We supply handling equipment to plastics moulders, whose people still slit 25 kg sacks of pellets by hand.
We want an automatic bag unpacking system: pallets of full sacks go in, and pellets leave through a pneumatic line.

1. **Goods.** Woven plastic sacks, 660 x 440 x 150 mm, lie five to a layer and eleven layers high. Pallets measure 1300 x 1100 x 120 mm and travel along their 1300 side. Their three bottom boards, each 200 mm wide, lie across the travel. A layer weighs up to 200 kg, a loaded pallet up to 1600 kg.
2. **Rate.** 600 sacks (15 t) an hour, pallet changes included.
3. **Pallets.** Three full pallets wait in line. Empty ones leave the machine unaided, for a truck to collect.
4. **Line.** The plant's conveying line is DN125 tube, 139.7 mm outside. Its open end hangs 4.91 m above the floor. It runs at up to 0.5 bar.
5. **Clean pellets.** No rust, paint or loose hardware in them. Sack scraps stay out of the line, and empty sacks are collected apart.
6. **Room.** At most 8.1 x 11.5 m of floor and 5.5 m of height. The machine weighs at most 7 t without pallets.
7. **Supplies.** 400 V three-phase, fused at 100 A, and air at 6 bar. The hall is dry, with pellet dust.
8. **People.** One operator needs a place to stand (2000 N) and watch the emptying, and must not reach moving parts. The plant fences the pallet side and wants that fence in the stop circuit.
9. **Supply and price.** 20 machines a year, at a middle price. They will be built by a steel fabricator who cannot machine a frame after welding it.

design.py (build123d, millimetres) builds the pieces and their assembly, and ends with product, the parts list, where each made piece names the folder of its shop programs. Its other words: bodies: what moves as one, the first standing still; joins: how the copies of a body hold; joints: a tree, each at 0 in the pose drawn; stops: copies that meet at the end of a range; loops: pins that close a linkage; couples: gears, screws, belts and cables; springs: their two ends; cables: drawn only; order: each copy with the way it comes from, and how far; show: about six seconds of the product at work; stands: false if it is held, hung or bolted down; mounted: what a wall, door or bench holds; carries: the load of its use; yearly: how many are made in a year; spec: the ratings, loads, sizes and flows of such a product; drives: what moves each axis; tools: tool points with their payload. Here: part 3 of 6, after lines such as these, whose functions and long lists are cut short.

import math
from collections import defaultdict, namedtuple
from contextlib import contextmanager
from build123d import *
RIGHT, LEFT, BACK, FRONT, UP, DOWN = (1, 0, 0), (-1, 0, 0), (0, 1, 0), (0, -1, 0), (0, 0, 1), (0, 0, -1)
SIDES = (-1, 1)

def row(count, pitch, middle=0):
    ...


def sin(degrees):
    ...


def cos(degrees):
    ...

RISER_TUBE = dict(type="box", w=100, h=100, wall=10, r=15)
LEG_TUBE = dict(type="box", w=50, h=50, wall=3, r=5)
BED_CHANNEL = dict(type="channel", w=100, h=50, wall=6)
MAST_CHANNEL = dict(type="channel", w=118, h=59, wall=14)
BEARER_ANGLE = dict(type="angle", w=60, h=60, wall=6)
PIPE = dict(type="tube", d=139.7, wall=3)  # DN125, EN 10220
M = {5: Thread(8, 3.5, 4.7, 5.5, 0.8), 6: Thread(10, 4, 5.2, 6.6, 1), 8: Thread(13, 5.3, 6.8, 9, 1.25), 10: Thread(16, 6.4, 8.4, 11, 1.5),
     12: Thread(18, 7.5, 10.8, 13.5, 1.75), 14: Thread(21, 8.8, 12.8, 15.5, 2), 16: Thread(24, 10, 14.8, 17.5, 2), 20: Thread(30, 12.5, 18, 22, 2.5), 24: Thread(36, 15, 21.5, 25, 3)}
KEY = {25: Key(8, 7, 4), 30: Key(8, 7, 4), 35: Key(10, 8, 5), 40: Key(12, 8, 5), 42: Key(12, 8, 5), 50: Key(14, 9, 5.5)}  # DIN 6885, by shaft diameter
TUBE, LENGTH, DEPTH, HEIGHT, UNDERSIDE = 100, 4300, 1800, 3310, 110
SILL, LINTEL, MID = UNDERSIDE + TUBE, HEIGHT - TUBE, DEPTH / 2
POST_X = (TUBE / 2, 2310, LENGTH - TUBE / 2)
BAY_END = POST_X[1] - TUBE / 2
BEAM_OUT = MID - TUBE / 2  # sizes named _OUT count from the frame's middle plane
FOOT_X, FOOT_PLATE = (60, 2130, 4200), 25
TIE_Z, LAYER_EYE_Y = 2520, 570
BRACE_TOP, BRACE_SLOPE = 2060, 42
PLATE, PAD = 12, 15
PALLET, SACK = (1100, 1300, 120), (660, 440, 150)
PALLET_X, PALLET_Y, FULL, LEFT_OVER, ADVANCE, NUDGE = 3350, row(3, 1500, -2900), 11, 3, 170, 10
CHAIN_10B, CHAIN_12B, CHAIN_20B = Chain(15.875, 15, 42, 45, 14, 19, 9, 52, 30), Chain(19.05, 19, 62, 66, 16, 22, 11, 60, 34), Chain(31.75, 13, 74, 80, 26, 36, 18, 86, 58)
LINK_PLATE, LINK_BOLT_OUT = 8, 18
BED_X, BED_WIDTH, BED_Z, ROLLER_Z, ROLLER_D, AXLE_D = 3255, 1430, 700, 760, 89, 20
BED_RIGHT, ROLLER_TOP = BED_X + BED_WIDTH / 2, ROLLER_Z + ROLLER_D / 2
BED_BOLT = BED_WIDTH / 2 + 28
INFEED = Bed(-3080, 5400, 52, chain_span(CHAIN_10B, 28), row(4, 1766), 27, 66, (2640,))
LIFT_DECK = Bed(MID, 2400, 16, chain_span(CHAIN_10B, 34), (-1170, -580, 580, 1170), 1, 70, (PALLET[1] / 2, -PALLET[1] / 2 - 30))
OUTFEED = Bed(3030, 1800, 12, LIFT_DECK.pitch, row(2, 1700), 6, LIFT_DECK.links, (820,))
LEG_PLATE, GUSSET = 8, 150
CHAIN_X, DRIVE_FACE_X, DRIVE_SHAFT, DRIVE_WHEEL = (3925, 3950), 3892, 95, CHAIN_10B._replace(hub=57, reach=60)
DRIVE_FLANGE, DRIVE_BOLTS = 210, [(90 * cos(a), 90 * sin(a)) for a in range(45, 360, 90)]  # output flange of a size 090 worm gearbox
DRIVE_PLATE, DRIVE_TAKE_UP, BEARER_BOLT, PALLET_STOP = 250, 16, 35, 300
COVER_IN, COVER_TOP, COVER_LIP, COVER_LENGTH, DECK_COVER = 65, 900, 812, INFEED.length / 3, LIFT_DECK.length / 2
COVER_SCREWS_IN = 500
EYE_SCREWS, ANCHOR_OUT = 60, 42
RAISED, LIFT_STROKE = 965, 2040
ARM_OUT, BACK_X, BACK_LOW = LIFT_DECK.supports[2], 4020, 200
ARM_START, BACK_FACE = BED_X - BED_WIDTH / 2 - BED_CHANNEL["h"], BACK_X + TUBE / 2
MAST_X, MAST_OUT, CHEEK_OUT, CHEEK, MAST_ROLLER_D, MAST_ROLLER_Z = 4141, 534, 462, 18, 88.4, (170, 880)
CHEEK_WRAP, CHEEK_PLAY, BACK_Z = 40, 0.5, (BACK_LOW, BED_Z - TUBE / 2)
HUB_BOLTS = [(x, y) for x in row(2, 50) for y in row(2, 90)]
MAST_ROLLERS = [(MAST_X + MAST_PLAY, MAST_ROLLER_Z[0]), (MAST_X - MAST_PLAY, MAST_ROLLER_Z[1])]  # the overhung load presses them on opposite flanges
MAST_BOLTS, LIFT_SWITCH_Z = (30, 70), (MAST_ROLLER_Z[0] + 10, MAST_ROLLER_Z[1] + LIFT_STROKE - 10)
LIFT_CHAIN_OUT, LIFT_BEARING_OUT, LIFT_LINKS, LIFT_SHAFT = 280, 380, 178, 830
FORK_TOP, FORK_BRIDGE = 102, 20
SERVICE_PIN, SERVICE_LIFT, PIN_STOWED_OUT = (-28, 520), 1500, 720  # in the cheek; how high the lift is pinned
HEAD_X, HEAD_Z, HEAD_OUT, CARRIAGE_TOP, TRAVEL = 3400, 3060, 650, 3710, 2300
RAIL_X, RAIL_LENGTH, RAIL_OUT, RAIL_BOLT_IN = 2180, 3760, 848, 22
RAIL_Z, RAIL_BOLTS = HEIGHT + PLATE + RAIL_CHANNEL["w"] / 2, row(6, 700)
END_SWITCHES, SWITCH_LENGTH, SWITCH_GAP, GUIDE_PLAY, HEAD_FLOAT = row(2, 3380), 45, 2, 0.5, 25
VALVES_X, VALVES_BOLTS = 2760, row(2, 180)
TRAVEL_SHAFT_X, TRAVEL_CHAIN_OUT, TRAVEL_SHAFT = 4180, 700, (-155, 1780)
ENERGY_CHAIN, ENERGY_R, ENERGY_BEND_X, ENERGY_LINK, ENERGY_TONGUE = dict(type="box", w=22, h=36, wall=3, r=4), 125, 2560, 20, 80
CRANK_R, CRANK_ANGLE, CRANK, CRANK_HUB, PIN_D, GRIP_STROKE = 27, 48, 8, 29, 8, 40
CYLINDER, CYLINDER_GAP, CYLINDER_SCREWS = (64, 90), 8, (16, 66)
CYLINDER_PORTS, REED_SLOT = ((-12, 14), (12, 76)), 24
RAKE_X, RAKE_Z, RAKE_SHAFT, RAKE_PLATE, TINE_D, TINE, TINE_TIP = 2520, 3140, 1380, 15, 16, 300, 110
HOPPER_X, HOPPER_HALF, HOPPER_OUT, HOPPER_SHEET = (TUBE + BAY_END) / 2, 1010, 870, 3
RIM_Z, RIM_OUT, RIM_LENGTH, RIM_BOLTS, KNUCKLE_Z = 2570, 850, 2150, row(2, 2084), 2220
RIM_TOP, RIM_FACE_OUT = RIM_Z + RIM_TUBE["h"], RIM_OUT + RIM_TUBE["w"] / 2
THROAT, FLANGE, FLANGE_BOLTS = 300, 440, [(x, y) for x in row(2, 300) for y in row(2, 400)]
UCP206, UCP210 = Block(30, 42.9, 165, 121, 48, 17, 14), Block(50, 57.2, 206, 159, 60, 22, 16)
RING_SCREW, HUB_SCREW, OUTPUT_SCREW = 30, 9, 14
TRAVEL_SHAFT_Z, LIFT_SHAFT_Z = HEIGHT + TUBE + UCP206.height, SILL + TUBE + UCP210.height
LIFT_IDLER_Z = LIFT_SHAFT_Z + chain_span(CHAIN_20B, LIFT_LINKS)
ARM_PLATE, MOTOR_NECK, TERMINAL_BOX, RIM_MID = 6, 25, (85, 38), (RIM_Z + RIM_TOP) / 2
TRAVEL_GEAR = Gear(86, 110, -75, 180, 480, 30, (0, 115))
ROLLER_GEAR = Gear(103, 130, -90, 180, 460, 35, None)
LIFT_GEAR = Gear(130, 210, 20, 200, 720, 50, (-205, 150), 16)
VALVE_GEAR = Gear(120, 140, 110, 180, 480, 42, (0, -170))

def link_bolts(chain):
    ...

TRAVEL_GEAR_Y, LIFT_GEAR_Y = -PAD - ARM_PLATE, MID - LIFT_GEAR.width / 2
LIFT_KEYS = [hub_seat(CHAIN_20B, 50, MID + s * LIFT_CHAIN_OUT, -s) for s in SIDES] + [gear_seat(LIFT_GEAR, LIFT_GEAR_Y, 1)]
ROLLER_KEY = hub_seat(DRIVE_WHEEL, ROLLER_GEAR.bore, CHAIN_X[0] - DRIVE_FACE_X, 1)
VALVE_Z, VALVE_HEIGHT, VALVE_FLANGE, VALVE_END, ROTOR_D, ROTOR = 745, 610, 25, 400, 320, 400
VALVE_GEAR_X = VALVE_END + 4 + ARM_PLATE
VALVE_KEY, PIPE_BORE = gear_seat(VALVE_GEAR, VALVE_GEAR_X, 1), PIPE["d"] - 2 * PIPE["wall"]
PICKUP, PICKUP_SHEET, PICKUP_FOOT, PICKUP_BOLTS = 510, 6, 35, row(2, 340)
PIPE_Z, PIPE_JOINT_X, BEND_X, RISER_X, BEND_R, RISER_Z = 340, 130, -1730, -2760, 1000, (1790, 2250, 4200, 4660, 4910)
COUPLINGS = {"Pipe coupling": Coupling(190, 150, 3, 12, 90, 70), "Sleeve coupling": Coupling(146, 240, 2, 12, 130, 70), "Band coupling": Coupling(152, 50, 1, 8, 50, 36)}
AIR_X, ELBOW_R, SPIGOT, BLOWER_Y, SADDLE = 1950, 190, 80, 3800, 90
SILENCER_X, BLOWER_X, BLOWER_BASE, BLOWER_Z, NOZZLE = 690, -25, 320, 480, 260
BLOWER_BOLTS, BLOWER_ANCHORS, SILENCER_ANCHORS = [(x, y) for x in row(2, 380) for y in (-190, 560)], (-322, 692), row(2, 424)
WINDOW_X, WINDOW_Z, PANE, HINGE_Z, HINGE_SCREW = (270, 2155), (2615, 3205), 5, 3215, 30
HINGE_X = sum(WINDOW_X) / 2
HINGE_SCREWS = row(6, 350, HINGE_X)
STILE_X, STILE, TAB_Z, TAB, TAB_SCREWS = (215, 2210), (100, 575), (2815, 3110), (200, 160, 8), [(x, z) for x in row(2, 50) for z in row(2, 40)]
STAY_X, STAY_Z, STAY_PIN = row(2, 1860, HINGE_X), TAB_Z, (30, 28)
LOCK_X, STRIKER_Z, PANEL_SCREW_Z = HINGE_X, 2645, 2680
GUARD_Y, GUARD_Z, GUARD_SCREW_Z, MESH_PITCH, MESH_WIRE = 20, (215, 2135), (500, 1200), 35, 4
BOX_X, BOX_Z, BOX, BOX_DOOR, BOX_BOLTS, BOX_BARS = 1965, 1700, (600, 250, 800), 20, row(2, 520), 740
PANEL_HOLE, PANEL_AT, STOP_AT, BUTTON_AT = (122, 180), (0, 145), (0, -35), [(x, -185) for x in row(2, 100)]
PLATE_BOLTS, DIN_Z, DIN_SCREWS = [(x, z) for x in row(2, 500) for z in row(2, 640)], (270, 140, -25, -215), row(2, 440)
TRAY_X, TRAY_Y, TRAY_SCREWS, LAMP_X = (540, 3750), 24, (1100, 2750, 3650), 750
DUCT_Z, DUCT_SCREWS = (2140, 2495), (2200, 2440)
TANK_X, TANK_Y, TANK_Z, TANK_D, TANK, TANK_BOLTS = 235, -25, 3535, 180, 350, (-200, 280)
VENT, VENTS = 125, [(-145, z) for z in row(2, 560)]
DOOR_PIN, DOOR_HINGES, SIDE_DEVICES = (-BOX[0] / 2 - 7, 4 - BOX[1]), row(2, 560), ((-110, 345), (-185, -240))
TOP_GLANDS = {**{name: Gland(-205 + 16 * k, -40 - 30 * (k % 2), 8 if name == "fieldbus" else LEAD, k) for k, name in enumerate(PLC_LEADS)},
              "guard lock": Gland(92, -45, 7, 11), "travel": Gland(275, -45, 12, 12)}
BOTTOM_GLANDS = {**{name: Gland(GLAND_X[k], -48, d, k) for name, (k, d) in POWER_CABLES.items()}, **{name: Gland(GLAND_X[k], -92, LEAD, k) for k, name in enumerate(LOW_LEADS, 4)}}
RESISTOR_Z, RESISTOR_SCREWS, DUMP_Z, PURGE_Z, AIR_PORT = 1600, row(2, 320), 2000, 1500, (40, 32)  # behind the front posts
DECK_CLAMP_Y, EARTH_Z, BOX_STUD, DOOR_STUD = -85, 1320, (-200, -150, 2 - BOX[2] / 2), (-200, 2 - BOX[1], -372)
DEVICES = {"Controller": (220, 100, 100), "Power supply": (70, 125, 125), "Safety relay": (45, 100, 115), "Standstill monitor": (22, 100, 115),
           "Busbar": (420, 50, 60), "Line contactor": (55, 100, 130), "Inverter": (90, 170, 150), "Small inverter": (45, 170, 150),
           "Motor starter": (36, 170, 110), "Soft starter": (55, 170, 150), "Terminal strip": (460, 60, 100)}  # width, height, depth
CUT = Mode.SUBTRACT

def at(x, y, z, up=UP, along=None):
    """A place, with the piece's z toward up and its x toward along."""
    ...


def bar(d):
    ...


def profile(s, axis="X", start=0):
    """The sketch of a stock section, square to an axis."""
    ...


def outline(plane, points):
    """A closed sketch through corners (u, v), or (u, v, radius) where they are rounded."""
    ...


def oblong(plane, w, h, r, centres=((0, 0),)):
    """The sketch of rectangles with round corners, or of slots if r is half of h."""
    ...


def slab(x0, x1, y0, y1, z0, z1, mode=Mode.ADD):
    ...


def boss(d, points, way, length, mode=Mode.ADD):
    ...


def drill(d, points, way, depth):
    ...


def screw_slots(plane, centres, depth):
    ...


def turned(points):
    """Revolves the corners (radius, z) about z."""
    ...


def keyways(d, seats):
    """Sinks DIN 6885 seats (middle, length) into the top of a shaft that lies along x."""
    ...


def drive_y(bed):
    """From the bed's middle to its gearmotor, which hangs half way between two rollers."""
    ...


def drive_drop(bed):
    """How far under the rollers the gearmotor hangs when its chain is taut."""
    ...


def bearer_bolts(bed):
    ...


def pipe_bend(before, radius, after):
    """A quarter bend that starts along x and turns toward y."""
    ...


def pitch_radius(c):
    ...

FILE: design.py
def make_roller_output():
    with BuildPart() as p:
        extrude(profile(bar(ROLLER_GEAR.bore + 20)), -ROLLER_GEAR.width)
        extrude(profile(bar(ROLLER_GEAR.bore)), DRIVE_SHAFT)
        keyways(ROLLER_GEAR.bore, [ROLLER_KEY])
    return p.part


def make_cylinder():
    size, length = CYLINDER
    with BuildPart() as p:
        extrude(oblong(Plane.XY, size, size, 6), length)
        boss(12, [(x, size / 2, z) for x, z in CYLINDER_PORTS], BACK, 12)
        drill(16.2, [(0, 0, 0)], UP, length - 8)
        drill(8, [(0, -size / 2, z) for z in CYLINDER_SCREWS], BACK, 12)
    return p.part


def make_piston_rod():
    with BuildPart() as p:
        boss(16, [(0, 0, -CYLINDER_GAP)], UP, CYLINDER[1] - 8 + CYLINDER_GAP)
        boss(12, [(0, 0, -CYLINDER_GAP)], DOWN, 16)
    return p.part


def make_rotary_valve():
    half, cover = VALVE_HEIGHT / 2, ROTOR / 2 + 45
    with BuildPart() as p:
        extrude(oblong(Plane.XY, THROAT + 70, THROAT + 40, 30), half, both=True)
        extrude(profile(bar(ROTOR_D + 60)), ROTOR / 2, both=True)
        for s in SIDES:
            way = (s, 0, 0)
            extrude(oblong(Plane.XY.offset(s * half), FLANGE, FLANGE, 20), -s * VALVE_FLANGE)
            boss(FLANGE, [(s * ROTOR / 2, 0, 0)], way, 45)
            boss(150, [(s * (VALVE_END - 70), 0, 0)], way, 70)
            arch = [(s * cover, -210), (s * (VALVE_END - 25), -210, 70), (s * (VALVE_END - 25), 210, 70), (s * cover, 210), (s * cover, 150), (s * (VALVE_END - 70), 150, 40), (s * (VALVE_END - 70), -150, 40), (s * cover, -150)]
            extrude(outline(Plane.XZ, arch), 45, both=True)
            boss(50, [(s * (VALVE_END - 70), 0, VALVE_GEAR.eye[1])], way, 74)
            boss(56, [(x, 0, z) for x in row(2, 220) for z in row(2, 290)], (0, s, 0), 200)  # vent and purge plugs
        extrude(profile(bar(ROTOR_D + 0.6)), ROTOR / 2 + 0.3, both=True, mode=CUT)
        extrude(oblong(Plane.XY, THROAT, THROAT - 100, 6), half, both=True, mode=CUT)
        for s in SIDES:
            extrude(outline(Plane.YZ, [(-THROAT / 2, s * half), (THROAT / 2, s * half), (THROAT / 2 - 55, s * 150), (55 - THROAT / 2, s * 150)]), THROAT / 2, both=True, mode=CUT)
        extrude(profile(bar(50.2)), VALVE_END, both=True, mode=CUT)
        drill(M[12].clear, [(x, y, s * half - (s + 1) * VALVE_FLANGE / 2) for x, y in FLANGE_BOLTS for s in SIDES], UP, VALVE_FLANGE)
        drill(12, [(VALVE_END + 4, 0, VALVE_GEAR.eye[1])], LEFT, 24)
    return p.part


def make_valve_rotor():
    with BuildPart() as p:
        with BuildSketch(Plane.YZ):
            Circle(40)
            with PolarLocations(0, 4, 22.5, 180):
                Rectangle(ROTOR_D, 8)
            Circle(ROTOR_D / 2, mode=Mode.INTERSECT)
        extrude(amount=ROTOR / 2, both=True)
        extrude(profile(bar(50), start=-VALVE_END), VALVE_END + VALVE_GEAR_X)
        extrude(profile(bar(VALVE_GEAR.bore), start=VALVE_GEAR_X), VALVE_GEAR.width + 22)
        keyways(VALVE_GEAR.bore, [VALVE_KEY])
    return p.part


def make_blower():
    base = BLOWER_BASE - BLOWER_Z
    with BuildPart() as p:
        extrude(oblong(Plane.XZ, 420, 270, 135), 150, both=True)
        extrude(oblong(Plane.XZ, 340, 230, 115), 260)
        fillet(p.faces().sort_by(Axis.Y)[0].edges(), 40)
        boss(300, [(0, 150, 5)], BACK, 480)
        slab(-60, 60, 300, 440, 0, 210)
        slab(-210, 210, -220, 600, base, base + 25)
        slab(-120, 120, -140, 140, base, 0)
        boss(PIPE["d"], [(0, 0, 0)], RIGHT, SILENCER_X - NOZZLE - BLOWER_X)
        boss(PIPE["d"], [(0, 0, 0)], UP, NOZZLE)
        drill(PIPE_BORE, [(0, 0, 0)], RIGHT, SILENCER_X - NOZZLE - BLOWER_X)
        drill(PIPE_BORE - 4, [(0, 0, -30)], UP, NOZZLE + 30)
        drill(M[12].clear, [(x, y, base) for x, y in BLOWER_BOLTS], UP, 25)
    return p.part


def make_intake_filter():
    with BuildPart() as p:
        extrude(oblong(Plane.XY.offset(110), 400, 400, 15), 300)
        boss(PIPE["d"], [(0, 0, 0)], UP, 110)
        drill(PIPE_BORE, [(0, 0, 0)], UP, 300)
        slab(-150, 150, 0, 200, 200, 330, CUT)
    return p.part


def make_silencer():
    with BuildPart() as p:
        turned([(0, 0), (235, 0), (235, LEG_PLATE), (185, LEG_PLATE), (185, 1110, 150), (0, 1110)])
        for z, way in ((BLOWER_Z, LEFT), (PIPE_Z, RIGHT)):
            boss(PIPE["d"], [(0, 0, z)], way, NOZZLE)
            drill(PIPE_BORE, [(0, 0, z)], way, NOZZLE)
        drill(360, [(0, 0, 200)], UP, 750)
        drill(M[12].clear, [(0, y, 0) for y in SILENCER_ANCHORS], UP, LEG_PLATE)
    return p.part


# ---------------------------------------------------------------- bought: pipe fittings, mesh, feet, hinge

def make_elbow():
    with BuildPart() as p:
        pipe_bend(0, ELBOW_R, 0)
    return p.part


def coupling_bolts(c):
    return [(-c.d / 2 - c.thread, z) for z in row(c.bolts, c.length / (c.bolts + 1))]


def coupling(name):
    """A slit band round the pipe, with two lugs for its bolts."""
    c = COUPLINGS[name]
    reach = coupling_bolts(c)[-1][1] + 1.5 * c.thread
    boss(c.d, [(0, 0, -c.length / 2)], UP, c.length)
    slab(-c.grip / 2, c.grip / 2, -c.d / 2 - 2 * c.thread, 0, -reach, reach)
    slab(-3, 3, -c.d, 0, -c.length, c.length, CUT)
    drill(PIPE["d"], [(0, 0, -c.length / 2)], UP, c.length)
    drill(M[c.thread].clear, [(-c.grip / 2, y, z) for y, z in coupling_bolts(c)], RIGHT, c.grip)


def make_pipe_coupling():
    with BuildPart() as p:
        coupling("Pipe coupling")
    return p.part


def make_sleeve_coupling():
    with BuildPart() as p:
        coupling("Sleeve coupling")
    return p.part


def make_band_coupling():
    with BuildPart() as p:
        coupling("Band coupling")
    return p.part


def mesh(columns, rows, pitch, wire):
    """Welded mesh; its wires are drawn square"""
    openings = [Wire.make_rect(pitch - wire, pitch - wire, Plane((x, y, 0))) for x in row(columns, pitch) for y in row(rows, pitch)]
    extrude(Face(Wire.make_rect(columns * pitch + wire, rows * pitch + wire), openings), wire, dir=UP, clean=False)


def make_guard_mesh():
    with BuildPart() as p:
        mesh(30, 54, MESH_PITCH, MESH_WIRE)
    return p.part


def make_scrap_screen():
    with BuildPart() as p:
        mesh(22, 19, 45, 6)
    return p.part


def make_levelling_foot():
    with BuildPart() as p:
        turned([(0, 32), (78, 32), (78, 54, 12), (28, 60), (12, 60), (12, 150), (0, 150)])
    return p.part


def make_foot_pad():
    with BuildPart() as p:
        turned([(0, 0), (82, 0, 6), (82, 32, 3), (0, 32)])
    return p.part


def make_buffer():
    with BuildPart() as p:
        boss(50, [(0, 0, 0)], UP, 30)
        boss(10, [(0, 0, 0)], DOWN, 10)
    return p.part


def make_tine_tip():  # combs between the beater bars, and gives way if it meets the knife shaft or the deck
    with BuildPart() as p:
        turned([(0, -TINE_TIP), (6, -TINE_TIP, 4), (TINE_D / 2, 0), (4, 0), (4, 12), (0, 12)])
    return p.part


def make_service_pin():  # goes through mast and cheek before anyone works under the deck
    with BuildPart() as p:
        turned([(0, -110), (9, -110), (12, -104), (12, 0), (20, 0), (20, 6), (10, 6), (10, 30), (20, 30), (20, 42, 4), (0, 42)])
    return p.part


def hinge_leaf(way, knuckles):
    half = (WINDOW_X[1] - WINDOW_X[0]) / 2
    slab(-half, half, 2, 4, way * 5, way * 45)
    for x in knuckles:
        boss(8, [(x - 100, 0, 0)], RIGHT, 200)
        slab(x - 100, x + 100, 2, 3.9, 0, way * 6)
    screw_slots(Plane.XZ, [(x - HINGE_X, way * HINGE_SCREW) for x in HINGE_SCREWS], -4)


def make_fixed_hinge_leaf():
    with BuildPart() as p:
        hinge_leaf(1, row(5, 401))
        extrude(profile(bar(3.6)), 900, both=True)
    return p.part


def make_moving_hinge_leaf():
    with BuildPart() as p:
        hinge_leaf(-1, row(4, 401))
        extrude(profile(bar(3.8)), 900, both=True, mode=CUT)
    return p.part


def make_gas_spring():
    length = math.hypot(STAY_Z[1] - STAY_Z[0], PANE)
    with BuildPart() as p:
        turned([(0, 0), (4, 0), (4, 30), (9, 30), (9, length - 20), (4, length - 20), (4, length), (0, length)])
        boss(16, [(-5, 0, 0), (-5, 0, length)], RIGHT, 10)
        drill(8.1, [(-5, 0, 0), (-5, 0, length)], RIGHT, 10)
    return p.part


def make_stay_bracket():
    out, up = STAY_PIN
    with BuildPart() as p:
        ears()
        slab(-12, 12, 7, 12, 0, up + 10)
        boss(8, [(0, 12, up)], BACK, out - 4)
        boss(14, [(0, 12, up)], BACK, out - 17.2)
        boss(12, [(0, out + 5.2, up)], BACK, 2.8)
    return p.part


# ---------------------------------------------------------------- bought: air and electrics

def make_air_receiver():
    base, foot = HEIGHT - TANK_Z, TRAY_Y - TANK_Y
    with BuildPart() as p:
        revolve(outline(Plane.XY, [(-TANK / 2, 0), (-TANK / 2, TANK_D / 2, 45), (TANK / 2, TANK_D / 2, 45), (TANK / 2, 0)]), Axis.X)
        extrude(profile(bar(34)), TANK / 2 + 8, both=True)
        slab(-130, 130, foot - 20, foot - 15, base, 0)
        slab(TANK_BOLTS[0] - 12, TANK_BOLTS[1] + 12, foot - 20, foot + 20, base, base + 5)
        drill(M[5].clear, [(x, foot, base) for x in TANK_BOLTS], UP, 5)
        drill(21, [(TANK / 2 + 8, 0, 0)], LEFT, 14)  # G1/2
    return p.part


def make_air_service_unit():
    with BuildPart() as p:
        boss(21, [(-12, 0, 0)], RIGHT, 190)
        for x, knob in ((45, 70), (125, 45)):
            extrude(oblong(Plane.XY, 62, 56, 8, [(x, 0)]), 24, both=True)
            boss(46, [(x, 0, 0)], DOWN, 125)
            boss(10, [(x, 0, 0)], DOWN, 142)
            boss(34, [(x, 0, 0)], UP, knob)
        boss(50, [(45, 0, 8)], FRONT, 50)
    return p.part


def make_valve_terminal():
    with BuildPart() as p:
        extrude(oblong(Plane.XY, 200, 66, 4), 6)
        extrude(oblong(Plane.XY, 160, 66, 4), 60)
        drill(M[6].clear, [(x, 0, 0) for x in VALVES_BOLTS], UP, 6)
    return p.part

def air_block():
    """The body of an in-line air valve, with a port at each end."""
    ears()
    extrude(oblong(Plane.XY, 42, 2 * AIR_PORT[0] - 20, 4), 55)
    boss(18, [(0, -AIR_PORT[0], AIR_PORT[1])], BACK, 2 * AIR_PORT[0])


def make_dump_valve():
    with BuildPart() as p:
        air_block()
        slab(-15, 15, -20, 20, 0, 90)
    return p.part


def make_purge_regulator():
    with BuildPart() as p:
        air_block()
        boss(30, [(0, 0, 0)], UP, 90)
    return p.part


def make_braking_resistor():
    with BuildPart() as p:
        extrude(oblong(Plane.XY, 60, 340, 4), 3)
        slab(-30, 30, -145, 145, 0, 30)
        drill(M[5].clear, [(0, y, 0) for y in RESISTOR_SCREWS], UP, 3)
    return p.part


def ears():
    extrude(oblong(Plane.XY, EYE_SCREWS + 16, 24, 4), 4)
    drill(M[5].clear, [(x, 0, 0) for x in row(2, EYE_SCREWS)], UP, 4)


def make_photocell():
    with BuildPart() as p:
        ears()
        extrude(oblong(Plane.XY, 42, 24, 4), 62)
        boss(18, [(0, 0, 44)], BACK, 15)
    return p.part


def make_chain_switch():  # a slack or broken lift chain drops onto its roller
    with BuildPart() as p:
        ears()
        extrude(oblong(Plane.XY, 42, 24, 4), 50)
        boss(10, [(0, 0, 0)], UP, 62)
        boss(14, [(-6, 0, 65)], RIGHT, 12)
    return p.part


def make_guard_lock():
    with BuildPart() as p:
        ears()
        slab(-21, 21, PANE + 5 - MID + RIM_OUT, 12, 0, 52)
        slab(-8, 8, -45, -15, STRIKER_Z - RIM_TOP - 3.5, STRIKER_Z - RIM_TOP + 3.5, CUT)
    return p.part


def make_lock_armature():
    with BuildPart() as p:
        extrude(oblong(Plane.XY, EYE_SCREWS + 16, 24, 4), 5)
        slab(-6, 6, -1.5, 1.5, 0, 27)
        drill(5, [(x, 0, 0) for x in row(2, EYE_SCREWS)], UP, 5)
    return p.part


def make_end_switch():
    with BuildPart() as p:
        boss(12, [(0, 0, 0)], UP, SWITCH_LENGTH)
    return p.part


def thin_nut(d, flats, height=4):
    hexagon(flats, height)
    Hole(d / 2)


def make_switch_nut():
    with BuildPart() as p:
        thin_nut(12, 17)
    return p.part


def make_sensor_nut():
    with BuildPart() as p:
        thin_nut(18, 24)
    return p.part


def make_level_sensor():
    with BuildPart() as p:
        boss(18, [(0, 0, -30)], UP, 60)
        hexagon(24, 4)
    return p.part


def make_pole_lamp():
    with BuildPart() as p:
        ears()
        turned([(0, 0), (8, 0), (8, 200), (15, 200), (15, 305, 8), (0, 305)])
    return p.part


def make_mains_plug():
    with BuildPart() as p:
        turned([(0, 0), (25, 0), (25, 50), (48, 90), (48, 190), (65, 190), (65, 220), (41, 220), (41, 290), (0, 290)])
        drill(72, [(0, 0, 290)], DOWN, 60)
        boss(10, [(21 * cos(a), 21 * sin(a), 230) for a in range(0, 360, 72)], UP, 55)
    return p.part


def make_air_coupling():
    with BuildPart() as p:
        turned([(3.5, 0), (14, 0), (14, 45), (6, 45), (6, 65), (3.5, 65)])
    return p.part


def tray(length, screws):
    """A slotted tray along x, open toward +z."""
    extrude(profile(dict(type="channel", w=44, h=50, wall=1)), length)
    extrude(oblong(Plane.XZ, 44, 10, 5, [(x, 28) for x in row(int(length // 80), 80, length / 2)]), 25, both=True, mode=CUT)
    screw_slots(Plane.XY, [(x, 0) for x in screws], 1)


def make_cable_tray():
    with BuildPart() as p:
        tray(TRAY_X[1] - TRAY_X[0], [x - TRAY_X[0] for x in (*TRAY_SCREWS, *row(2, EYE_SCREWS, LAMP_X))])
    return p.part


def make_cable_duct():
    with BuildPart() as p:
        tray(DUCT_Z[1] - DUCT_Z[0], [z - DUCT_Z[0] for z in DUCT_SCREWS])
    return p.part


def chain_tongue(middle):
    """The end bracket that carries on the outer wall of the energy chain."""
    outside, wall = -ENERGY_CHAIN["w"] / 2, ENERGY_CHAIN["wall"]
    slab(middle - ENERGY_TONGUE / 2, middle + ENERGY_TONGUE / 2, outside, outside + wall, -12, 12)
    drill(M[5].clear, [(x, outside, 0) for x in row(2, EYE_SCREWS, middle)], BACK, wall)


def make_energy_chain():
    with BuildPart() as p:
        extrude(profile(ENERGY_CHAIN), TRAVEL / 2)
        revolve(profile(ENERGY_CHAIN, start=TRAVEL / 2), Axis((TRAVEL / 2, ENERGY_R, 0), UP), 180)
        chain_tongue(-ENERGY_TONGUE / 2)
    return p.part


def make_energy_chain_end():
    with BuildPart() as p:
        extrude(profile(ENERGY_CHAIN), ENERGY_LINK)
        chain_tongue(ENERGY_LINK + ENERGY_TONGUE / 2)
    return p.part


def make_control_box():
    width, depth, height = BOX
    with BuildPart() as p:
        extrude(oblong(Plane.XZ, width, height, 5), depth - BOX_DOOR)
        extrude(oblong(Plane.XZ.offset(2), width - 4, height - 4, 3), depth, mode=CUT)
        boss(20, [(x, -2, z) for x, z in PLATE_BOLTS], FRONT, 15)
        boss(8, [BOX_STUD], UP, 15)
        for z in DOOR_HINGES:
            slab(DOOR_PIN[0] - 4, -width / 2, DOOR_PIN[1] - 4, 50 - depth, z - 40, z - 20)
            boss(5, [(*DOOR_PIN, z - 20)], UP, 40)
        for s, glands in ((1, TOP_GLANDS), (-1, BOTTOM_GLANDS)):
            for x, y, d, _ in glands.values():
                boss(round(1.35 * d + 8), [(x, y, s * height / 2)], (0, 0, s), 10)
                drill(d + 0.2, [(x, y, s * (height / 2 - 2))], (0, 0, s), 12)
        drill(8, [(x, -17, z) for x, z in PLATE_BOLTS], BACK, 14)
        drill(M[8].clear, [(x, 0, z) for x in BOX_BOLTS for z in row(2, BOX_BARS)], FRONT, 2)
        drill(22.3, [(-width / 2, y, z) for y, z in SIDE_DEVICES], RIGHT, 2)
        extrude(oblong(Plane.YZ.offset(width / 2), VENT, VENT, 1, VENTS), -2, mode=CUT)
    return p.part


def make_control_box_door():
    width, depth, height = BOX
    with BuildPart() as p:
        extrude(oblong(Plane.XZ.offset(depth), width, height, 5), -BOX_DOOR)
        extrude(oblong(Plane.XZ.offset(depth - 2), width - 4, height - 4, 3), -BOX_DOOR, mode=CUT)
        boss(28, [(width / 2 - 55, -depth, 0)], FRONT, 8)  # quarter-turn lock
        boss(8, [DOOR_STUD], BACK, 15)
        for z in DOOR_HINGES:
            slab(DOOR_PIN[0] - 4, -width / 2, DOOR_PIN[1] - 4, DOOR_PIN[1] + 4, z - 20, z + 20)
        drill(5.2, [(*DOOR_PIN, z - 20) for z in DOOR_HINGES], UP, 40)
        drill(22.3, [(x, -depth, z) for x, z in (STOP_AT, *BUTTON_AT)], BACK, 2)  # IEC 60947-5-1
        extrude(oblong(Plane.XZ.offset(depth), *PANEL_HOLE, 1, [PANEL_AT]), -2, mode=CUT)
    return p.part


def snap_in(width, height, depth):
    """A bezel and body for a cut-out in 2 mm sheet, with a spring catch at each side."""
    extrude(oblong(Plane.XY, width + 16, height + 16, 6), 7)
    extrude(oblong(Plane.XY, width - 6, height, 1), -depth)
    for s in SIDES:
        extrude(outline(Plane.XZ, [(s * (width / 2 + x), z) for x, z in ((0, 0), (0, -2), (0.5, -2), (-0.5, -8), (-1, -8), (-1, 0))]), 40, both=True)


def make_touch_panel():
    with BuildPart() as p:
        snap_in(*PANEL_HOLE, 35)
        slab(-48, 48, -70, 70, 5, 7, CUT)
    return p.part


def grille(depth):
    snap_in(VENT, VENT, depth)
    extrude(oblong(Plane.XY, VENT - 16, 10, 2, [(0, y) for y in row(9, 13)]), depth, both=True, mode=CUT)


def make_filter_fan():
    with BuildPart() as p:
        grille(60)
    return p.part


def make_exhaust_filter():
    with BuildPart() as p:
        grille(20)
    return p.part


def panel_device(head):
    """A device for a 22 mm panel hole: its head's corners (radius, z), a threaded neck and its contacts."""
    turned([(0, -45), (10, -45), (10, -16), (11, -16), (11, 0), *head, (0, head[-1][1])])


def make_stop_button():
    with BuildPart() as p:
        panel_device([(30, 0), (30, 2), (14, 2), (14, 18), (20, 18), (20, 32, 8)])
    return p.part


def make_off_button():
    with BuildPart() as p:
        panel_device([(15, 0), (15, 10, 2), (11, 10), (11, 13)])
    return p.part


def make_start_button():
    return make_off_button()


def make_beacon():
    with BuildPart() as p:
        panel_device([(42, 0), (42, 25), (38, 25), (38, 100, 18)])
    return p.part


def make_main_switch():
    with BuildPart() as p:
        panel_device([(33, 0), (33, 12, 3)])
        extrude(oblong(Plane.XY, 14, 60, 4), 34)
    return p.part


def make_main_switch_body():
    with BuildPart() as p:
        extrude(oblong(Plane.XY, 70, 84, 4), 64)
        drill(22, [(0, 0, 0)], UP, 45)
    return p.part


def make_cable_clamp():
    with BuildPart() as p:
        ears()
        extrude(oblong(Plane.XY, 42, 24, 4), 21)
        drill(12, [(x, -12, 12) for x in row(2, 20)], BACK, 24)
    return p.part


def make_earth_lug():
    with BuildPart() as p:
        extrude(oblong(Plane.XY, 16, 30, 5, [(0, -6)]), 2)
        boss(8, [(0, -14, 4.5)], FRONT, 20)
        drill(M[8].clear, [(0, 0, 0)], UP, 2)
    return p.part


def make_panel_nut():
    with BuildPart() as p:
        thin_nut(22, 28, 7)
    return p.part


def make_din_rail():  # EN 60715
    half = [(13.5, 0), (13.5, 6.5), (17.5, 6.5), (17.5, 7.5), (12.5, 7.5), (12.5, 1)]
    with BuildPart() as p:
        extrude(outline(Plane.YZ, half + [(-y, z) for y, z in half[::-1]]), 250, both=True)
        drill(M[5].clear, [(x, 0, 0) for x in DIN_SCREWS], UP, 1)
    return p.part


def rail_device(name):
    """A module whose two catches hook under the lips of a TH35 rail."""
    width, height, depth = DEVICES[name]
    slab(-width / 2, width / 2, -height / 2, height / 2, 7.5, depth - 20)
    slab(-width / 2, width / 2, 18 - height / 2, height / 2 - 18, 7.5, depth)
    for s in SIDES:
        extrude(outline(Plane.YZ, [(s * y, z) for y, z in ((17.5, 7.5), (17.5, 6.5), (17, 6.5), (18, 3), (19, 3), (19, 7.5))]), width / 2, both=True)


def make_controller():
    with BuildPart() as p:
        rail_device("Controller")
    return p.part


def make_power_supply():
    with BuildPart() as p:
        rail_device("Power supply")
    return p.part


def make_safety_relay():
    with BuildPart() as p:
        rail_device("Safety relay")
    return p.part


def make_standstill_monitor():
    with BuildPart() as p:
        rail_device("Standstill monitor")
    return p.part


def make_busbar():
    with BuildPart() as p:
        rail_device("Busbar")
    return p.part


def make_line_contactor():
    with BuildPart() as p:
        rail_device("Line contactor")
    return p.part


def make_inverter():
    with BuildPart() as p:
        rail_device("Inverter")
    return p.part


def make_small_inverter():
    with BuildPart() as p:
        rail_device("Small inverter")
    return p.part


def make_motor_starter():
    with BuildPart() as p:
        rail_device("Motor starter")
    return p.part


def make_soft_starter():
    with BuildPart() as p:
        rail_device("Soft starter")
    return p.part


def make_terminal_strip():
    with BuildPart() as p:
        rail_device("Terminal strip")
    return p.part


# ---------------------------------------------------------------- the work

def make_pallet():
    width, length, height = PALLET
    with BuildPart() as p:
        for x in row(3, 440):
            slab(x - 20, x + 20, -length / 2, length / 2, 16, height - 18)
        extrude(oblong(Plane.YZ, 260, 90, 25, [(y, 16) for y in row(2, 570)]), width, both=True, mode=CUT)
        for y in row(9, 150):
            slab(-width / 2, width / 2, y - 50, y + 50, height - 18, height)
        for y in row(3, 550):
            slab(-width / 2, width / 2, y - 100, y + 100, 0, 16)
    return p.part


def make_sack_layer():
    length, width, height = SACK
    with BuildPart() as sack:
        extrude(oblong(Plane.XY, length + 4, width + 4, 45), height / 2, both=True)
        extrude(oblong(Plane.XZ, length + 6, height, 58), width, both=True, mode=Mode.INTERSECT)
        extrude(oblong(Plane.YZ, width + 6, height + 1, 62), length, both=True, mode=Mode.INTERSECT)
    with BuildPart() as p:
        with Locations(*[Pos(-length / 2, y, height / 2) * Rot(0, 0, 90) for y in row(2, length)], *[Pos(width / 2, y, height / 2) for y in row(3, width)]):
            add(sack.part)
    return p.part


# ---------------------------------------------------------------- fasteners

def hexagon(flats, height):
    with BuildSketch() as sketch:
        RegularPolygon(flats / 2, 6, major_radius=False)
    extrude(sketch.sketch, height)


def make_bolt(d, length):
    with BuildPart() as p:
        hexagon(M[d].flats, M[d].head)
        boss(d, [(0, 0, 0)], DOWN, length)
    return p.part


def make_screw(d, length):
    with BuildPart() as p:
        turned([(0, -length), (d / 2, -length), (d / 2, 0), (0.95 * d, 0), (0.95 * d, 0.15 * d), (0.4 * d, 0.55 * d), (0, 0.55 * d)])
    return p.part


def make_nut(d):
    with BuildPart() as p:
        hexagon(M[d].flats, M[d].nut)
        Hole(d / 2)
    return p.part


def make_set_screw(d, length):
    with BuildPart() as p:
        boss(d, [(0, 0, 0)], DOWN, length)
    return p.part


def make_key(width, height, length):
    with BuildPart() as p:
        extrude(oblong(Plane.XY, length, width, width / 2), height)
    return p.part


def make_rivet():
    with BuildPart() as p:
        turned([(0, -9), (4.4, -9, 2.9), (4.4, -6), (2.5, -6), (2.5, 0), (4.4, 0), (4.4, 3, 2.9), (0, 3)])
    return p.part


def make_dowel(d, length):
    with BuildPart() as p:
        boss(d, [(0, 0, 0)], UP, length)
        chamfer(p.edges().filter_by(GeomType.CIRCLE), d / 10)
    return p.part


# ---------------------------------------------------------------- putting it together

AT, BODIES, JOINS, JOINTS, COUPLES, LOOPS, STOPS, SPRINGS, DRIVES, ORDER = defaultdict(list), defaultdict(list, frame=[]), [], [], [], [], [], [], [], []
BENCH, CARRIER, RAKE_UP = [ORDER], ["frame"], {"rake lift": GRIP_STROKE}


@contextmanager
def on(body):
    """What is put inside moves with this body."""
    CARRIER.append(body)
    yield
    CARRIER.pop()


def way_in(way, travel):
    return {"in_place": way} if isinstance(way, str) else {"path": way} if isinstance(way, list) else {"from": tuple(way), "travel": travel}


@contextmanager
def group(name, way=UP, travel=500):
    """What is put inside is built aside, and goes in as one."""
    BENCH.append([])
    yield
    steps = BENCH.pop()
    BENCH[-1] += [{"group": name, "steps": steps}, {"put": ["@" + name], **way_in(way, travel)}]


def copy_of(piece, place, body=None):
    AT[piece].append(place)
    BODIES[body or CARRIER[-1]].append(name := f"{piece}-{len(AT[piece])}")
    return name


def join(these, those, by="weld"):
    JOINS.extend([a, b, by] for a in these for b in those)


def put(piece, places, way=UP, to=(), by="weld", travel=200):
    """Fits copies of a piece from one side, and joins each to those named."""
    names = [copy_of(piece, place) for place in (places if isinstance(places, list) else [places])]
    BENCH[-1].append({"put": [*names], **way_in(way, travel)})
    join(names, to, by)
    return names


def unit(way, *parts, travel=200):
    """Fits the parts (piece, place, body) of one bought unit together."""
    names = [copy_of(*part) for part in parts]
    BENCH[-1].append({"put": [*names], **way_in(way, travel)})
    return names


def axis_of(place, sign=1):
    return tuple(round(sign * v, 6) for v in place.z_axis.direction)


def bolts(d, length, place, points=((0, 0, 0),), grip=None, kind="Bolt", sunk=0, nut="Nut"):
    """Bolts whose heads bear at these points of a place; with a grip, nuts go on their far ends. All get medium threadlocker, as the set screws do."""
    put(f"{kind} M{d}x{length}", [place * Pos(point) for point in points], axis_of(place), travel=length + 5 + sunk)
    if grip:
        put(f"{nut} M{d}", [place * Pos(point) * at(0, 0, -grip, DOWN) for point in points], axis_of(place, -1), travel=length - grip + 2)


def screws(length, place, points, grip=None):
    bolts(5, length, place, points, grip, "Screw")


def set_screw(d, length, hub, bore, z):
    place = hub * at(0, bore / 2 + length, z, BACK)
    put(f"Set screw M{d}x{length}", place, axis_of(place), travel=25)


def key(shaft, place, d, seat):
    size = KEY[d]
    put(f"Key {size.width}x{size.height}x{seat[1]}", place * Pos(seat[0], 0, d / 2 - size.depth), axis_of(place), shaft, "press", 15)  # a tap fit, N9/h9, which the hub then shuts in


def hinge(name, carrier, point, axis, **more):
    JOINTS.append({"name": name, "type": "hinge", "on": carrier, "moves": name, "at": tuple(point), "axis": axis, **more})


def slide(name, carrier, point, axis, span, **more):
    JOINTS.append({"name": name, "type": "slide", "on": carrier, "moves": name, "at": tuple(point), "axis": axis, "range": span, **more})


def couple(follower, driver, between, **how):
    COUPLES.append({"follows": follower, "drive": driver, "between": between, **how})


def drive(joint, by, rated, peak, speed, brake=False):
    DRIVES.append({"joint": joint, "by": by, "rated": rated, "peak": peak, "speed": speed, "brake": brake})


def facing(x, y, z, side):
    """A place on an upright face that looks to the front (-1) or the rear (1), its y upward."""
    return at(x, y, z, (0, side, 0), (-side, 0, 0))


def hub_at(x, y, z, side):
    """A hub on a shaft that lies along y, its keyway upward."""
    return at(x, y, z, (0, side, 0), UP)


def fit_sprocket(piece, chain, bore, place, way, travel=200):
    name = put(piece, place, way, travel=travel)
    set_screw(8, 12, place, bore, chain.reach - HUB_SCREW)
    return name


def fit_bearing(housing, ring, bore, place, way, carrier, travel=200):
    names = unit(way, (housing, place, carrier), (ring, place), travel=travel)
    set_screw(6, 6, place, bore, RING_SCREW)
    return names


def bolt_pillow_block(block, place):
    grip = block.foot + RISER_TUBE["wall"]
    bolts(block.bolt, {14: 45, 16: 50}[block.bolt], place * at(0, block.foot - block.height, 0, BACK), [(x, 0, 0) for x in row(2, block.spacing)], grip)


def fit_gearmotor(name, gear, place, body, travel=250):
    """Slides a gearmotor onto its keyed shaft."""
    output = at(*place.position, axis_of(place), UP)
    names = unit(axis_of(place), (f"{name} gearmotor", place, "frame"), (f"{name} output", output, body), travel=travel)
    with on(body):
        set_screw(8, 10, output, gear.bore, gear.width + OUTPUT_SCREW)
    return names


def bolt_torque_arm(gear, place):
    bolts(12, 20, place, [(*gear.eye, 0)])


def fit_by_ears(piece, place):
    name = put(piece, place, axis_of(place))
    screws(10, place, [(x, 0, 4) for x in row(2, EYE_SCREWS)])
    return name


def fit_end_switches(places, wall):
    """Screws each in until it is all but flush with the far side of the wall, and locks it."""
    put("End switch", [place * Pos(0, 0, 0.5 - wall) for place in places], axis_of(places[0]), travel=20)
    put("Switch nut", places, axis_of(places[0]), travel=SWITCH_LENGTH)


def build_frame():
    low, high, ys = UNDERSIDE + TUBE / 2, LINTEL + TUBE / 2, [MID + s * BEAM_OUT for s in SIDES]
    with group("main frame"):  # MAG welded
        base = put("Base beam", at(0, ys[0], low))
        ties = put("Cross beam", [at(x, MID, low) for x in POST_X[:2]], UP, base)
        ties += put("Valve bearer", [at(x, MID, low) for x in row(2, PICKUP + 2 * PICKUP_FOOT, HOPPER_X)], UP, base)
        mast_beam = put("Mast beam", at(POST_X[2], MID, low), UP, base)
        base = base + put("Base beam", at(0, ys[1], low), BACK, ties + mast_beam)
        posts, tops = [], []
        for y, beam, side in zip(ys, base, ("Front", "Rear")):
            posts.append([put(piece, at(x, y, SILL), UP, [beam])[0] for x, piece in zip(POST_X, (f"{side} left post", f"{side} middle post", "End post"))])
            tops += put(f"{side} top beam", at(0, y, high), UP, posts[-1])
            put("Foot plate", [at(x, y, UNDERSIDE - FOOT_PLATE) for x in FOOT_X], DOWN, [beam])
            for z, capped in ((low, beam), (high, tops[-1])):
                put("Beam cap", at(0, y, z, LEFT), LEFT, [capped])
                put("Beam cap", at(LENGTH, y, z, RIGHT), RIGHT, [capped])
        for k, piece in enumerate(("Cross beam", "Middle tie")):
            put(piece, at(POST_X[k], MID, TIE_Z), RIGHT, [posts[0][k], posts[1][k]])
        left_top = put("Cross beam", at(POST_X[0], MID, high), UP, tops)
        right_top = put("Top mast beam", at(POST_X[2], MID, high), UP, tops)
        for z, beam in ((low, mast_beam), (high, right_top)):
            put("Beam sleeve", [at(POST_X[2], MID + s * (MAST_OUT + y), z, RIGHT) for s in SIDES for y in MAST_BOLTS], RIGHT, beam)
        put("Frame brace", at(TUBE, 65, BRACE_TOP, FRONT, (cos(BRACE_SLOPE), 0, -sin(BRACE_SLOPE))), FRONT, [posts[0][0], base[0]])
        for s, top, y in zip(SIDES, tops, ys):
            put("Rail pad", [at(RAIL_X + x, MID + s * (RAIL_OUT - RAIL_BOLT_IN), HEIGHT) for x in RAIL_BOLTS], UP, [top])
            riser_tube = put("Short riser", at(TRAVEL_SHAFT_X, y, HEIGHT + TUBE / 2), UP, [top])
            if s < 0:
                put("Torque pad", facing(TRAVEL_SHAFT_X, 0, TRAVEL_SHAFT_Z - TRAVEL_GEAR.eye[1], s), FRONT, riser_tube)
            put("Take up lug", facing(POST_X[0], MID + s * (TRAVEL_CHAIN_OUT - CHAIN_12B.width / 2 - 2), TRAVEL_SHAFT_Z, -s), UP, left_top)
            put("Lift riser", at(POST_X[2], MID + s * LIFT_BEARING_OUT, SILL + TUBE / 2), UP, mast_beam)
            put("Take up pad", at(POST_X[2], MID + s * LIFT_CHAIN_OUT, HEIGHT), UP, right_top)
        put("Torque lug", facing(POST_X[2] + LIFT_GEAR.eye[1], LIFT_GEAR_Y - ARM_PLATE, LIFT_SHAFT_Z + LIFT_GEAR.eye[0], -1), RIGHT, mast_beam)
        for s, x, upright in zip(SIDES, STILE_X, posts[0]):
            put("Stile tab", [at(x, 0, z, FRONT, (s, 0, 0)) for z in TAB_Z], FRONT, [upright])
        for y, (left, middle, _) in zip(ys, posts):
            put("Hopper seat", at(TUBE, y, RIM_Z, DOWN, BACK), RIGHT, [left])
            put("Hopper seat", at(BAY_END, y, RIM_Z, DOWN, FRONT), LEFT, [middle])
        for k, (x, y) in enumerate((x, y) for y in ys for x in FOOT_X):
            with group(f"foot {k + 1}", DOWN, 100):
                unit(UP, ("Foot pad", at(x, y, 0)), ("Levelling foot", at(x, y, 0)))
                put("Nut M24", at(x, y, UNDERSIDE - FOOT_PLATE, DOWN), UP)


def fit_front_posts():
    put("Cable duct", at(BAY_END, TRAY_Y, DUCT_Z[0], LEFT, UP), LEFT)
    screws(8, at(BAY_END - 1, TRAY_Y, 0, LEFT, UP), [(z, 0, 0) for z in DUCT_SCREWS])
    fit_by_ears("Dump valve", facing(POST_X[1], TUBE, DUMP_Z, 1))
    fit_by_ears("Purge regulator", facing(POST_X[0], TUBE, PURGE_Z, 1))
    place = facing(POST_X[1], TUBE, RESISTOR_Z, 1)
    put("Braking resistor", place, BACK)
    screws(10, place, [(0, y, 3) for y in RESISTOR_SCREWS])
    place = facing(POST_X[1], TUBE, EARTH_Z, 1)
    put("Earth lug", place, BACK)
    bolts(8, 12, place, [(0, 0, 2)])


def rail_place(bed, side):
    return at(BED_X + side * BED_WIDTH / 2, bed.y, BED_Z + BED_CHANNEL["w"] / 2, (side, 0, 0), (0, side, 0))


def fit_cover_lugs(rail, covers, length, base):
    put("Cover lug", [base * at(BED_RIGHT + BED_CHANNEL["h"], y, BED_Z + BED_CHANNEL["w"] / 2, RIGHT) for c in covers for y in row(2, length - COVER_SCREWS_IN, c)], RIGHT, rail)


def fit_rollers(name, bed, base, carrier):
    """Sets the rollers' axles into the right-hand rail; the left-hand rail then shuts them in."""
    rollers = []
    for k, y in enumerate(row(bed.count, bed.pitch, bed.y)):
        place, body = base * at(BED_X, y, ROLLER_Z), f"{name} roller {k + 1}"
        rollers.append((body, unit(LEFT, ("Roller axle", place), ("Roller", place, body), travel=30)[1]))
        hinge(body, carrier, place.position, LEFT)
    return rollers


def weld_drive_bracket(bed, rail, base):
    y = bed.y + drive_y(bed)
    bearers = put("Drive bearer", [base * at(BED_X, y + s * DRIVE_PLATE / 2, BED_Z, DOWN, (-s, 0, 0)) for s in SIDES], DOWN, rail)
    put("Drive bracket", base * at(DRIVE_FACE_X, y, BED_Z), DOWN, bearers)


def fit_roller_drive(name, bed, rollers, base, carrier):
    """The gearmotor turns two neighbouring rollers, and from them a short chain leads from each roller to the next."""
    wall, bore = BEARER_ANGLE["wall"], ROLLER_GEAR.bore
    bolts(12, 30, base * at(BED_X - BED_BOLT, bed.y, BED_Z - wall, DOWN), [(0, -y, 0) for y in bearer_bolts(bed)], wall + BED_CHANNEL["wall"])
    place = base * at(DRIVE_FACE_X, bed.y + drive_y(bed), ROLLER_Z - drive_drop(bed))
    wheel_place = place * at(CHAIN_X[0] - DRIVE_FACE_X, 0, 0, RIGHT, UP)
    with group(name + " drive", [(-1600, 0, 0)] if bed is not LIFT_DECK else [(-110, 0, 0), (0, 0, -15), (0, -200, 0), (0, 0, -200), (0, -1000, 0)]):
        by = unit(UP, ("Roller gearmotor", place * at(0, 0, 0, LEFT, BACK)), ("Roller output", place, name))
        with on(name):
            key(by[1:], place, bore, ROLLER_KEY)
            wheel = fit_sprocket("Drive sprocket", DRIVE_WHEEL, bore, wheel_place, RIGHT)
    bolts(12, 30, place * at(PLATE, 0, 0, RIGHT), [(x, y, 0) for x, y in DRIVE_BOLTS])
    chain = put("Infeed drive chain" if bed is INFEED else "Drive chain", wheel_place, "threaded")[0]
    hinge(name, carrier, place.position, LEFT)
    drive(name, by, 300, 480, 210)
    for body, roller in rollers[bed.driven:bed.driven + 2]:
        couple(body, name, [roller, *wheel], belt=chain, ratio=1)
    for k in (*range(bed.driven - 1, -1, -1), *range(bed.driven + 1, bed.count - 1)):
        loop = put(name.capitalize() + " chain", base * at(CHAIN_X[(k - bed.driven) % 2], row(bed.count, bed.pitch, bed.y)[k], ROLLER_Z, RIGHT), "threaded")[0]
        (body, roller), (leader, leading_roller) = (rollers[k], rollers[k + 1]) if k < bed.driven else (rollers[k + 1], rollers[k])
        couple(body, leader, [roller, leading_roller], belt=loop, ratio=1)


def fit_chain_covers(cover, covers, length, base):
    for y in covers:
        place = base * at(BED_RIGHT, y, BED_Z)
        with group(f"{cover.lower()} {len(AT[cover]) + 1}", UP, 220):
            sheet = put(cover, place)
            for s, last in zip(SIDES, (covers[0], covers[-1])):
                if y == last:
                    put("Cover end", place * Pos(0, s * (length / 2 + 1), 0), (0, s, 0), sheet)
        bolts(6, 12, place * at(BED_CHANNEL["h"] + 2, 0, 50, RIGHT), [(v, 0, 0) for v in row(2, length - COVER_SCREWS_IN)])


def fit_photocells(bed, base):
    for y in bed.eyes:
        fit_by_ears("Photocell", base * at(BED_X - BED_BOLT, bed.y + y, BED_Z + BED_CHANNEL["w"], UP, FRONT))


def fit_take_up(number, y):
    """The fork of a lift chain's idler, on a screw through the top beam; it is drawn up until both chains are equally taut."""
    x, z = POST_X[2], LIFT_IDLER_Z + FORK_TOP
    with group(f"take-up {number}", DOWN, 200):
        bridge = put("Fork bridge", at(x, y, z))
        put("Idler fork", [facing(x, y + t * (CHAIN_20B.width / 2 + 2), LIFT_IDLER_Z, t) for t in SIDES], DOWN, bridge)
        bolts(24, 280, at(x, y, z, DOWN), grip=FORK_BRIDGE)
        put("Nut M24", at(x, y, LINTEL, DOWN), UP)
    put("Nut M24", at(x, y, HEIGHT + PAD), UP)


def build_lift():
    up, x, arm_z = Pos(0, 0, RAISED), POST_X[2], BACK_Z[1]
    slide("lift", "frame", (MAST_X, MID, BED_Z + RAISED), UP, [-RAISED, LIFT_STROKE - RAISED], after=RAKE_UP)
    with group("lift in its mast", UP, 3400):
        with on("lift"):
            back = put("Lift back tube", up * at(BACK_X, MID, arm_z))
            arms, uprights = [], []
            for s in SIDES:
                arms += put("Lift arm", up * at(ARM_START, MID + s * ARM_OUT, arm_z), (0, s, 0), back)
                put("Arm sleeve", up * at(BED_X - BED_BOLT, MID + s * ARM_OUT, arm_z), UP, arms[-1:])
                put("Arm plug", up * at(BED_X + BED_BOLT, MID + s * ARM_OUT, arm_z), UP, arms[-1:])
                uprights += put("Lift upright", up * at(BACK_X, MID + s * ARM_OUT, BACK_LOW - TUBE / 2, LEFT, UP), DOWN, arms[-1:])
                put("Lift strut", up * at(BACK_X - TUBE / 2, MID + s * ARM_OUT, BED_Z - TUBE), (0, s, 0), arms[-1:] + uprights[-1:])
            link_places = [up * at(x - CHAIN_20B.outer, MID + s * LIFT_CHAIN_OUT, arm_z, LEFT, UP) for s in SIDES]
            put("Lift anchor", [place * Pos(0, 0, LINK_PLATE) for place in link_places], RIGHT, back)
            back = back + put("Lift back tube", up * at(BACK_X, MID, BACK_LOW), RIGHT, uprights)
            put("Lift cheek", [up * at(MAST_X, MID + s * (CHEEK_OUT - CHEEK / 2), 0) for s in SIDES], RIGHT, back)
        for k, s in enumerate(SIDES):
            for roller_x, z in MAST_ROLLERS:
                place, body = up * facing(roller_x, MID + s * CHEEK_OUT, z, s), f"mast roller {len(AT['Mast roller']) + 1}"
                with on("lift"):
                    roller = unit((0, s, 0), ("Mast roller hub", place), ("Mast roller", place, body))[1]
                    bolts(12, 30, place * at(0, 0, -CHEEK, DOWN), [(u, v, 0) for u, v in HUB_BOLTS])
                hinge(body, "lift", place.position, BACK)
                couple(body, "lift", [roller, f"Mast rail-{k + 1}"], friction=True)
            with group(f"mast rail {k + 1}", (0, s, 0), 200):
                rail = put("Mast rail", at(MAST_X, MID + s * MAST_OUT, UNDERSIDE, (0, -s, 0), UP))
                put("Mast ear", [at(x - TUBE / 2, MID + s * MAST_OUT, z + TUBE / 2, LEFT, (0, s, 0)) for z in (UNDERSIDE, LINTEL)], (0, s, 0), rail)
                ends = put("Mast stop", [at(MAST_X, MID + s * MAST_OUT, z + t * MAST_ROLLER_D / 2, (0, 0, t), (0, -s, 0)) for t, z in zip(SIDES, (MAST_ROLLER_Z[0], MAST_ROLLER_Z[1] + LIFT_STROKE))], (0, -s, 0), rail)
        STOPS.extend({"joint": "lift", "at": height - RAISED, "between": [roller, end]} for height, roller, end in zip((0, LIFT_STROKE), ("Mast roller-3", "Mast roller-4"), ends))
    for z in (UNDERSIDE, LINTEL):
        bolts(12, 130, at(x + TUBE / 2, MID, z + TUBE / 2, RIGHT), [(s * (MAST_OUT + y), 0, 0) for s in SIDES for y in MAST_BOLTS], TUBE + PLATE)
    fit_end_switches([facing(MAST_X, MID - MAST_OUT, z, -1) for z in LIFT_SWITCH_Z], MAST_CHANNEL["wall"])
    put("Service pin", [at(x, MID + s * PIN_STOWED_OUT, SILL) for s in SIDES], UP, ["Mast beam-1"], "rests")
    for k, s in enumerate(SIDES):
        fit_by_ears("Chain switch", at(x, MID + s * LIFT_CHAIN_OUT, SILL, UP, BACK))
        fit_take_up(k + 1, MID + s * LIFT_CHAIN_OUT)

    shaft_place, gear_place = at(x, 0, LIFT_SHAFT_Z, UP, BACK), hub_at(x, LIFT_GEAR_Y, LIFT_SHAFT_Z, 1)
    blocks = [facing(x, MID + s * LIFT_BEARING_OUT, LIFT_SHAFT_Z, -s) for s in SIDES]
    with on("lift shaft"), group("lift drive", RIGHT, 400):
        shaft, wheels = put("Lift shaft", shaft_place), []
        key(shaft, shaft_place, 50, LIFT_KEYS[2])
        by = fit_gearmotor("Lift", LIFT_GEAR, gear_place, "lift shaft", travel=550)
        for s, seat, block in zip(SIDES, LIFT_KEYS, blocks):
            key(shaft, shaft_place, 50, seat)
            wheels += fit_sprocket("Lift sprocket", CHAIN_20B, 50, hub_at(x, MID + s * LIFT_CHAIN_OUT, LIFT_SHAFT_Z, -s), (0, s, 0), 250)
            fit_bearing("Large pillow block", "Large pillow ring", 50, block, (0, s, 0), "frame")
    for block in blocks:
        bolt_pillow_block(UCP210, block)
    bolts(LIFT_GEAR.bolt, 40, gear_place * at(*LIFT_GEAR.eye, -ARM_PLATE - PAD, DOWN), grip=ARM_PLATE + PAD)
    hinge("lift shaft", "frame", (x, MID, LIFT_SHAFT_Z), BACK)
    drive("lift", by, 26000, 39000, 100, brake=True)
    for k, (s, wheel, link_place) in enumerate(zip(SIDES, wheels, link_places)):
        place, body, half = facing(x, MID + s * LIFT_CHAIN_OUT, LIFT_IDLER_Z, -s), f"lift idler {k + 1}", CHAIN_20B.width / 2 + 2 + PLATE
        top_wheel = unit(DOWN, ("Lift idler ring", place), ("Lift idler", place, body))[1]
        bolts(24, 90, place, [(0, 0, half)], 2 * half)
        chain = put("Lift chain", hub_at(x, MID + s * LIFT_CHAIN_OUT, LIFT_SHAFT_Z, s), "threaded")[0]
        with on("lift"):
            link = put("Lift link", link_place, "threaded")
            bolts(12, 25, link_place * at(0, 0, 0, DOWN), [(0, y, 0) for y in link_bolts(CHAIN_20B)])
        hinge(body, "frame", place.position, BACK)
        if k == 0:
            couple("lift shaft", "lift", [wheel, *link], belt=chain, ratio=math.degrees(1 / pitch_radius(CHAIN_20B)))
        couple(body, "lift shaft", [top_wheel, wheel], belt=chain)

    with on("lift"):
        with group("deck side", [(0, 0, 120), (0, -3000, 0)]):
            rail = put("Deck rail", up * rail_place(LIFT_DECK, 1), UP)
            for y in LIFT_DECK.supports[::3]:
                beam = put("Deck end beam", up * at(BED_X, MID + y, arm_z), DOWN, rail)
                put("Arm sleeve", up * at(BED_X - BED_BOLT, MID + y, arm_z), UP, beam)
            weld_drive_bracket(LIFT_DECK, rail, up)
            fit_cover_lugs(rail, row(2, DECK_COVER, MID), DECK_COVER, up)
        bolts(12, 25, up * at(BED_X + BED_BOLT, MID, BED_Z + BED_CHANNEL["wall"]), [(0, s * ARM_OUT, 0) for s in SIDES])
        rollers = fit_rollers("deck", LIFT_DECK, up, "lift")
        put("Deck rail", up * rail_place(LIFT_DECK, -1), LEFT, travel=60)
        bolts(12, 130, up * at(BED_X - BED_BOLT, MID, BED_Z - TUBE, DOWN), [(0, y, 0) for y in LIFT_DECK.supports], TUBE + BED_CHANNEL["wall"])
        fit_roller_drive("deck", LIFT_DECK, rollers, up, "lift")
        fit_chain_covers("Deck chain cover", row(2, DECK_COVER, MID), DECK_COVER, up)
        fit_photocells(LIFT_DECK, up)  # one stops the pallet's nose under the head's rear edge; the other must see past its tail before the lift rises
        fit_by_ears("Cable clamp", up * at(BED_X - BED_BOLT, DECK_CLAMP_Y, BED_Z, DOWN, BACK))

def build_trestle(name, y, knee, last):
    with group(name, DOWN, 100):
        member = put("Cross member", at(BED_X, y, BED_Z, DOWN))
        for s in SIDES:
            x, out = BED_X + s * BED_WIDTH / 2, (s, 0, 0)
            leg = put("Conveyor leg", at(x, y, LEG_PLATE, out, UP), out, member)
            put("Leg cap", at(x, y, BED_Z - LEG_PLATE, UP, out), UP, leg)
            put("Floor plate", at(x + s * 20, y, 0, UP, out), DOWN, leg)
            put("Gusset", at(x, y - BED_CHANNEL["w"] / 2 + 3, BED_Z - BED_CHANNEL["h"], UP, (-s, 0, 0)), FRONT, leg + member)
            put("Gusset", at(x + s * 25, y + knee * BED_CHANNEL["w"] / 2, BED_Z, UP, (0, knee, 0)), (0, knee, 0), leg)
        if last:
            put("Pallet stop", [at(x, y + (BED_CHANNEL["w"] + LEG_TUBE["w"]) / 2, BED_Z - BED_CHANNEL["h"]) for x in row(2, 880, PALLET_X)], BACK, member)


def build_conveyor(name, bed):
    covers, rail_piece = row(round(bed.length / COVER_LENGTH), COVER_LENGTH, bed.y), name.capitalize() + " rail"
    with group(name + " conveyor", FRONT if bed.y < 0 else BACK):
        rail = put(rail_piece, rail_place(bed, 1))
        weld_drive_bracket(bed, rail, Pos())
        put("Drive guard", at(BED_RIGHT + BED_CHANNEL["h"], bed.y + drive_y(bed), BED_Z), RIGHT, rail)
        fit_cover_lugs(rail, covers, COVER_LENGTH, Pos())
        for k, y in enumerate(bed.supports):
            build_trestle(f"{name} trestle {k + 1}", bed.y + y, -1 if k % 2 else 1, bed is OUTFEED and y > 0)
        for s in (1, -1):
            if s < 0:
                rollers = fit_rollers(name, bed, Pos(), "frame")
                put(rail_piece, rail_place(bed, s), LEFT)
            bolts(12, 30, at(BED_X + s * BED_BOLT, bed.y, BED_Z - LEG_PLATE, DOWN), [(0, y, 0) for y in bed.supports], LEG_PLATE + BED_CHANNEL["wall"])
        fit_roller_drive(name, bed, rollers, Pos(), "frame")
        fit_photocells(bed, Pos())
        fit_chain_covers("Chain cover", covers, COVER_LENGTH, Pos())
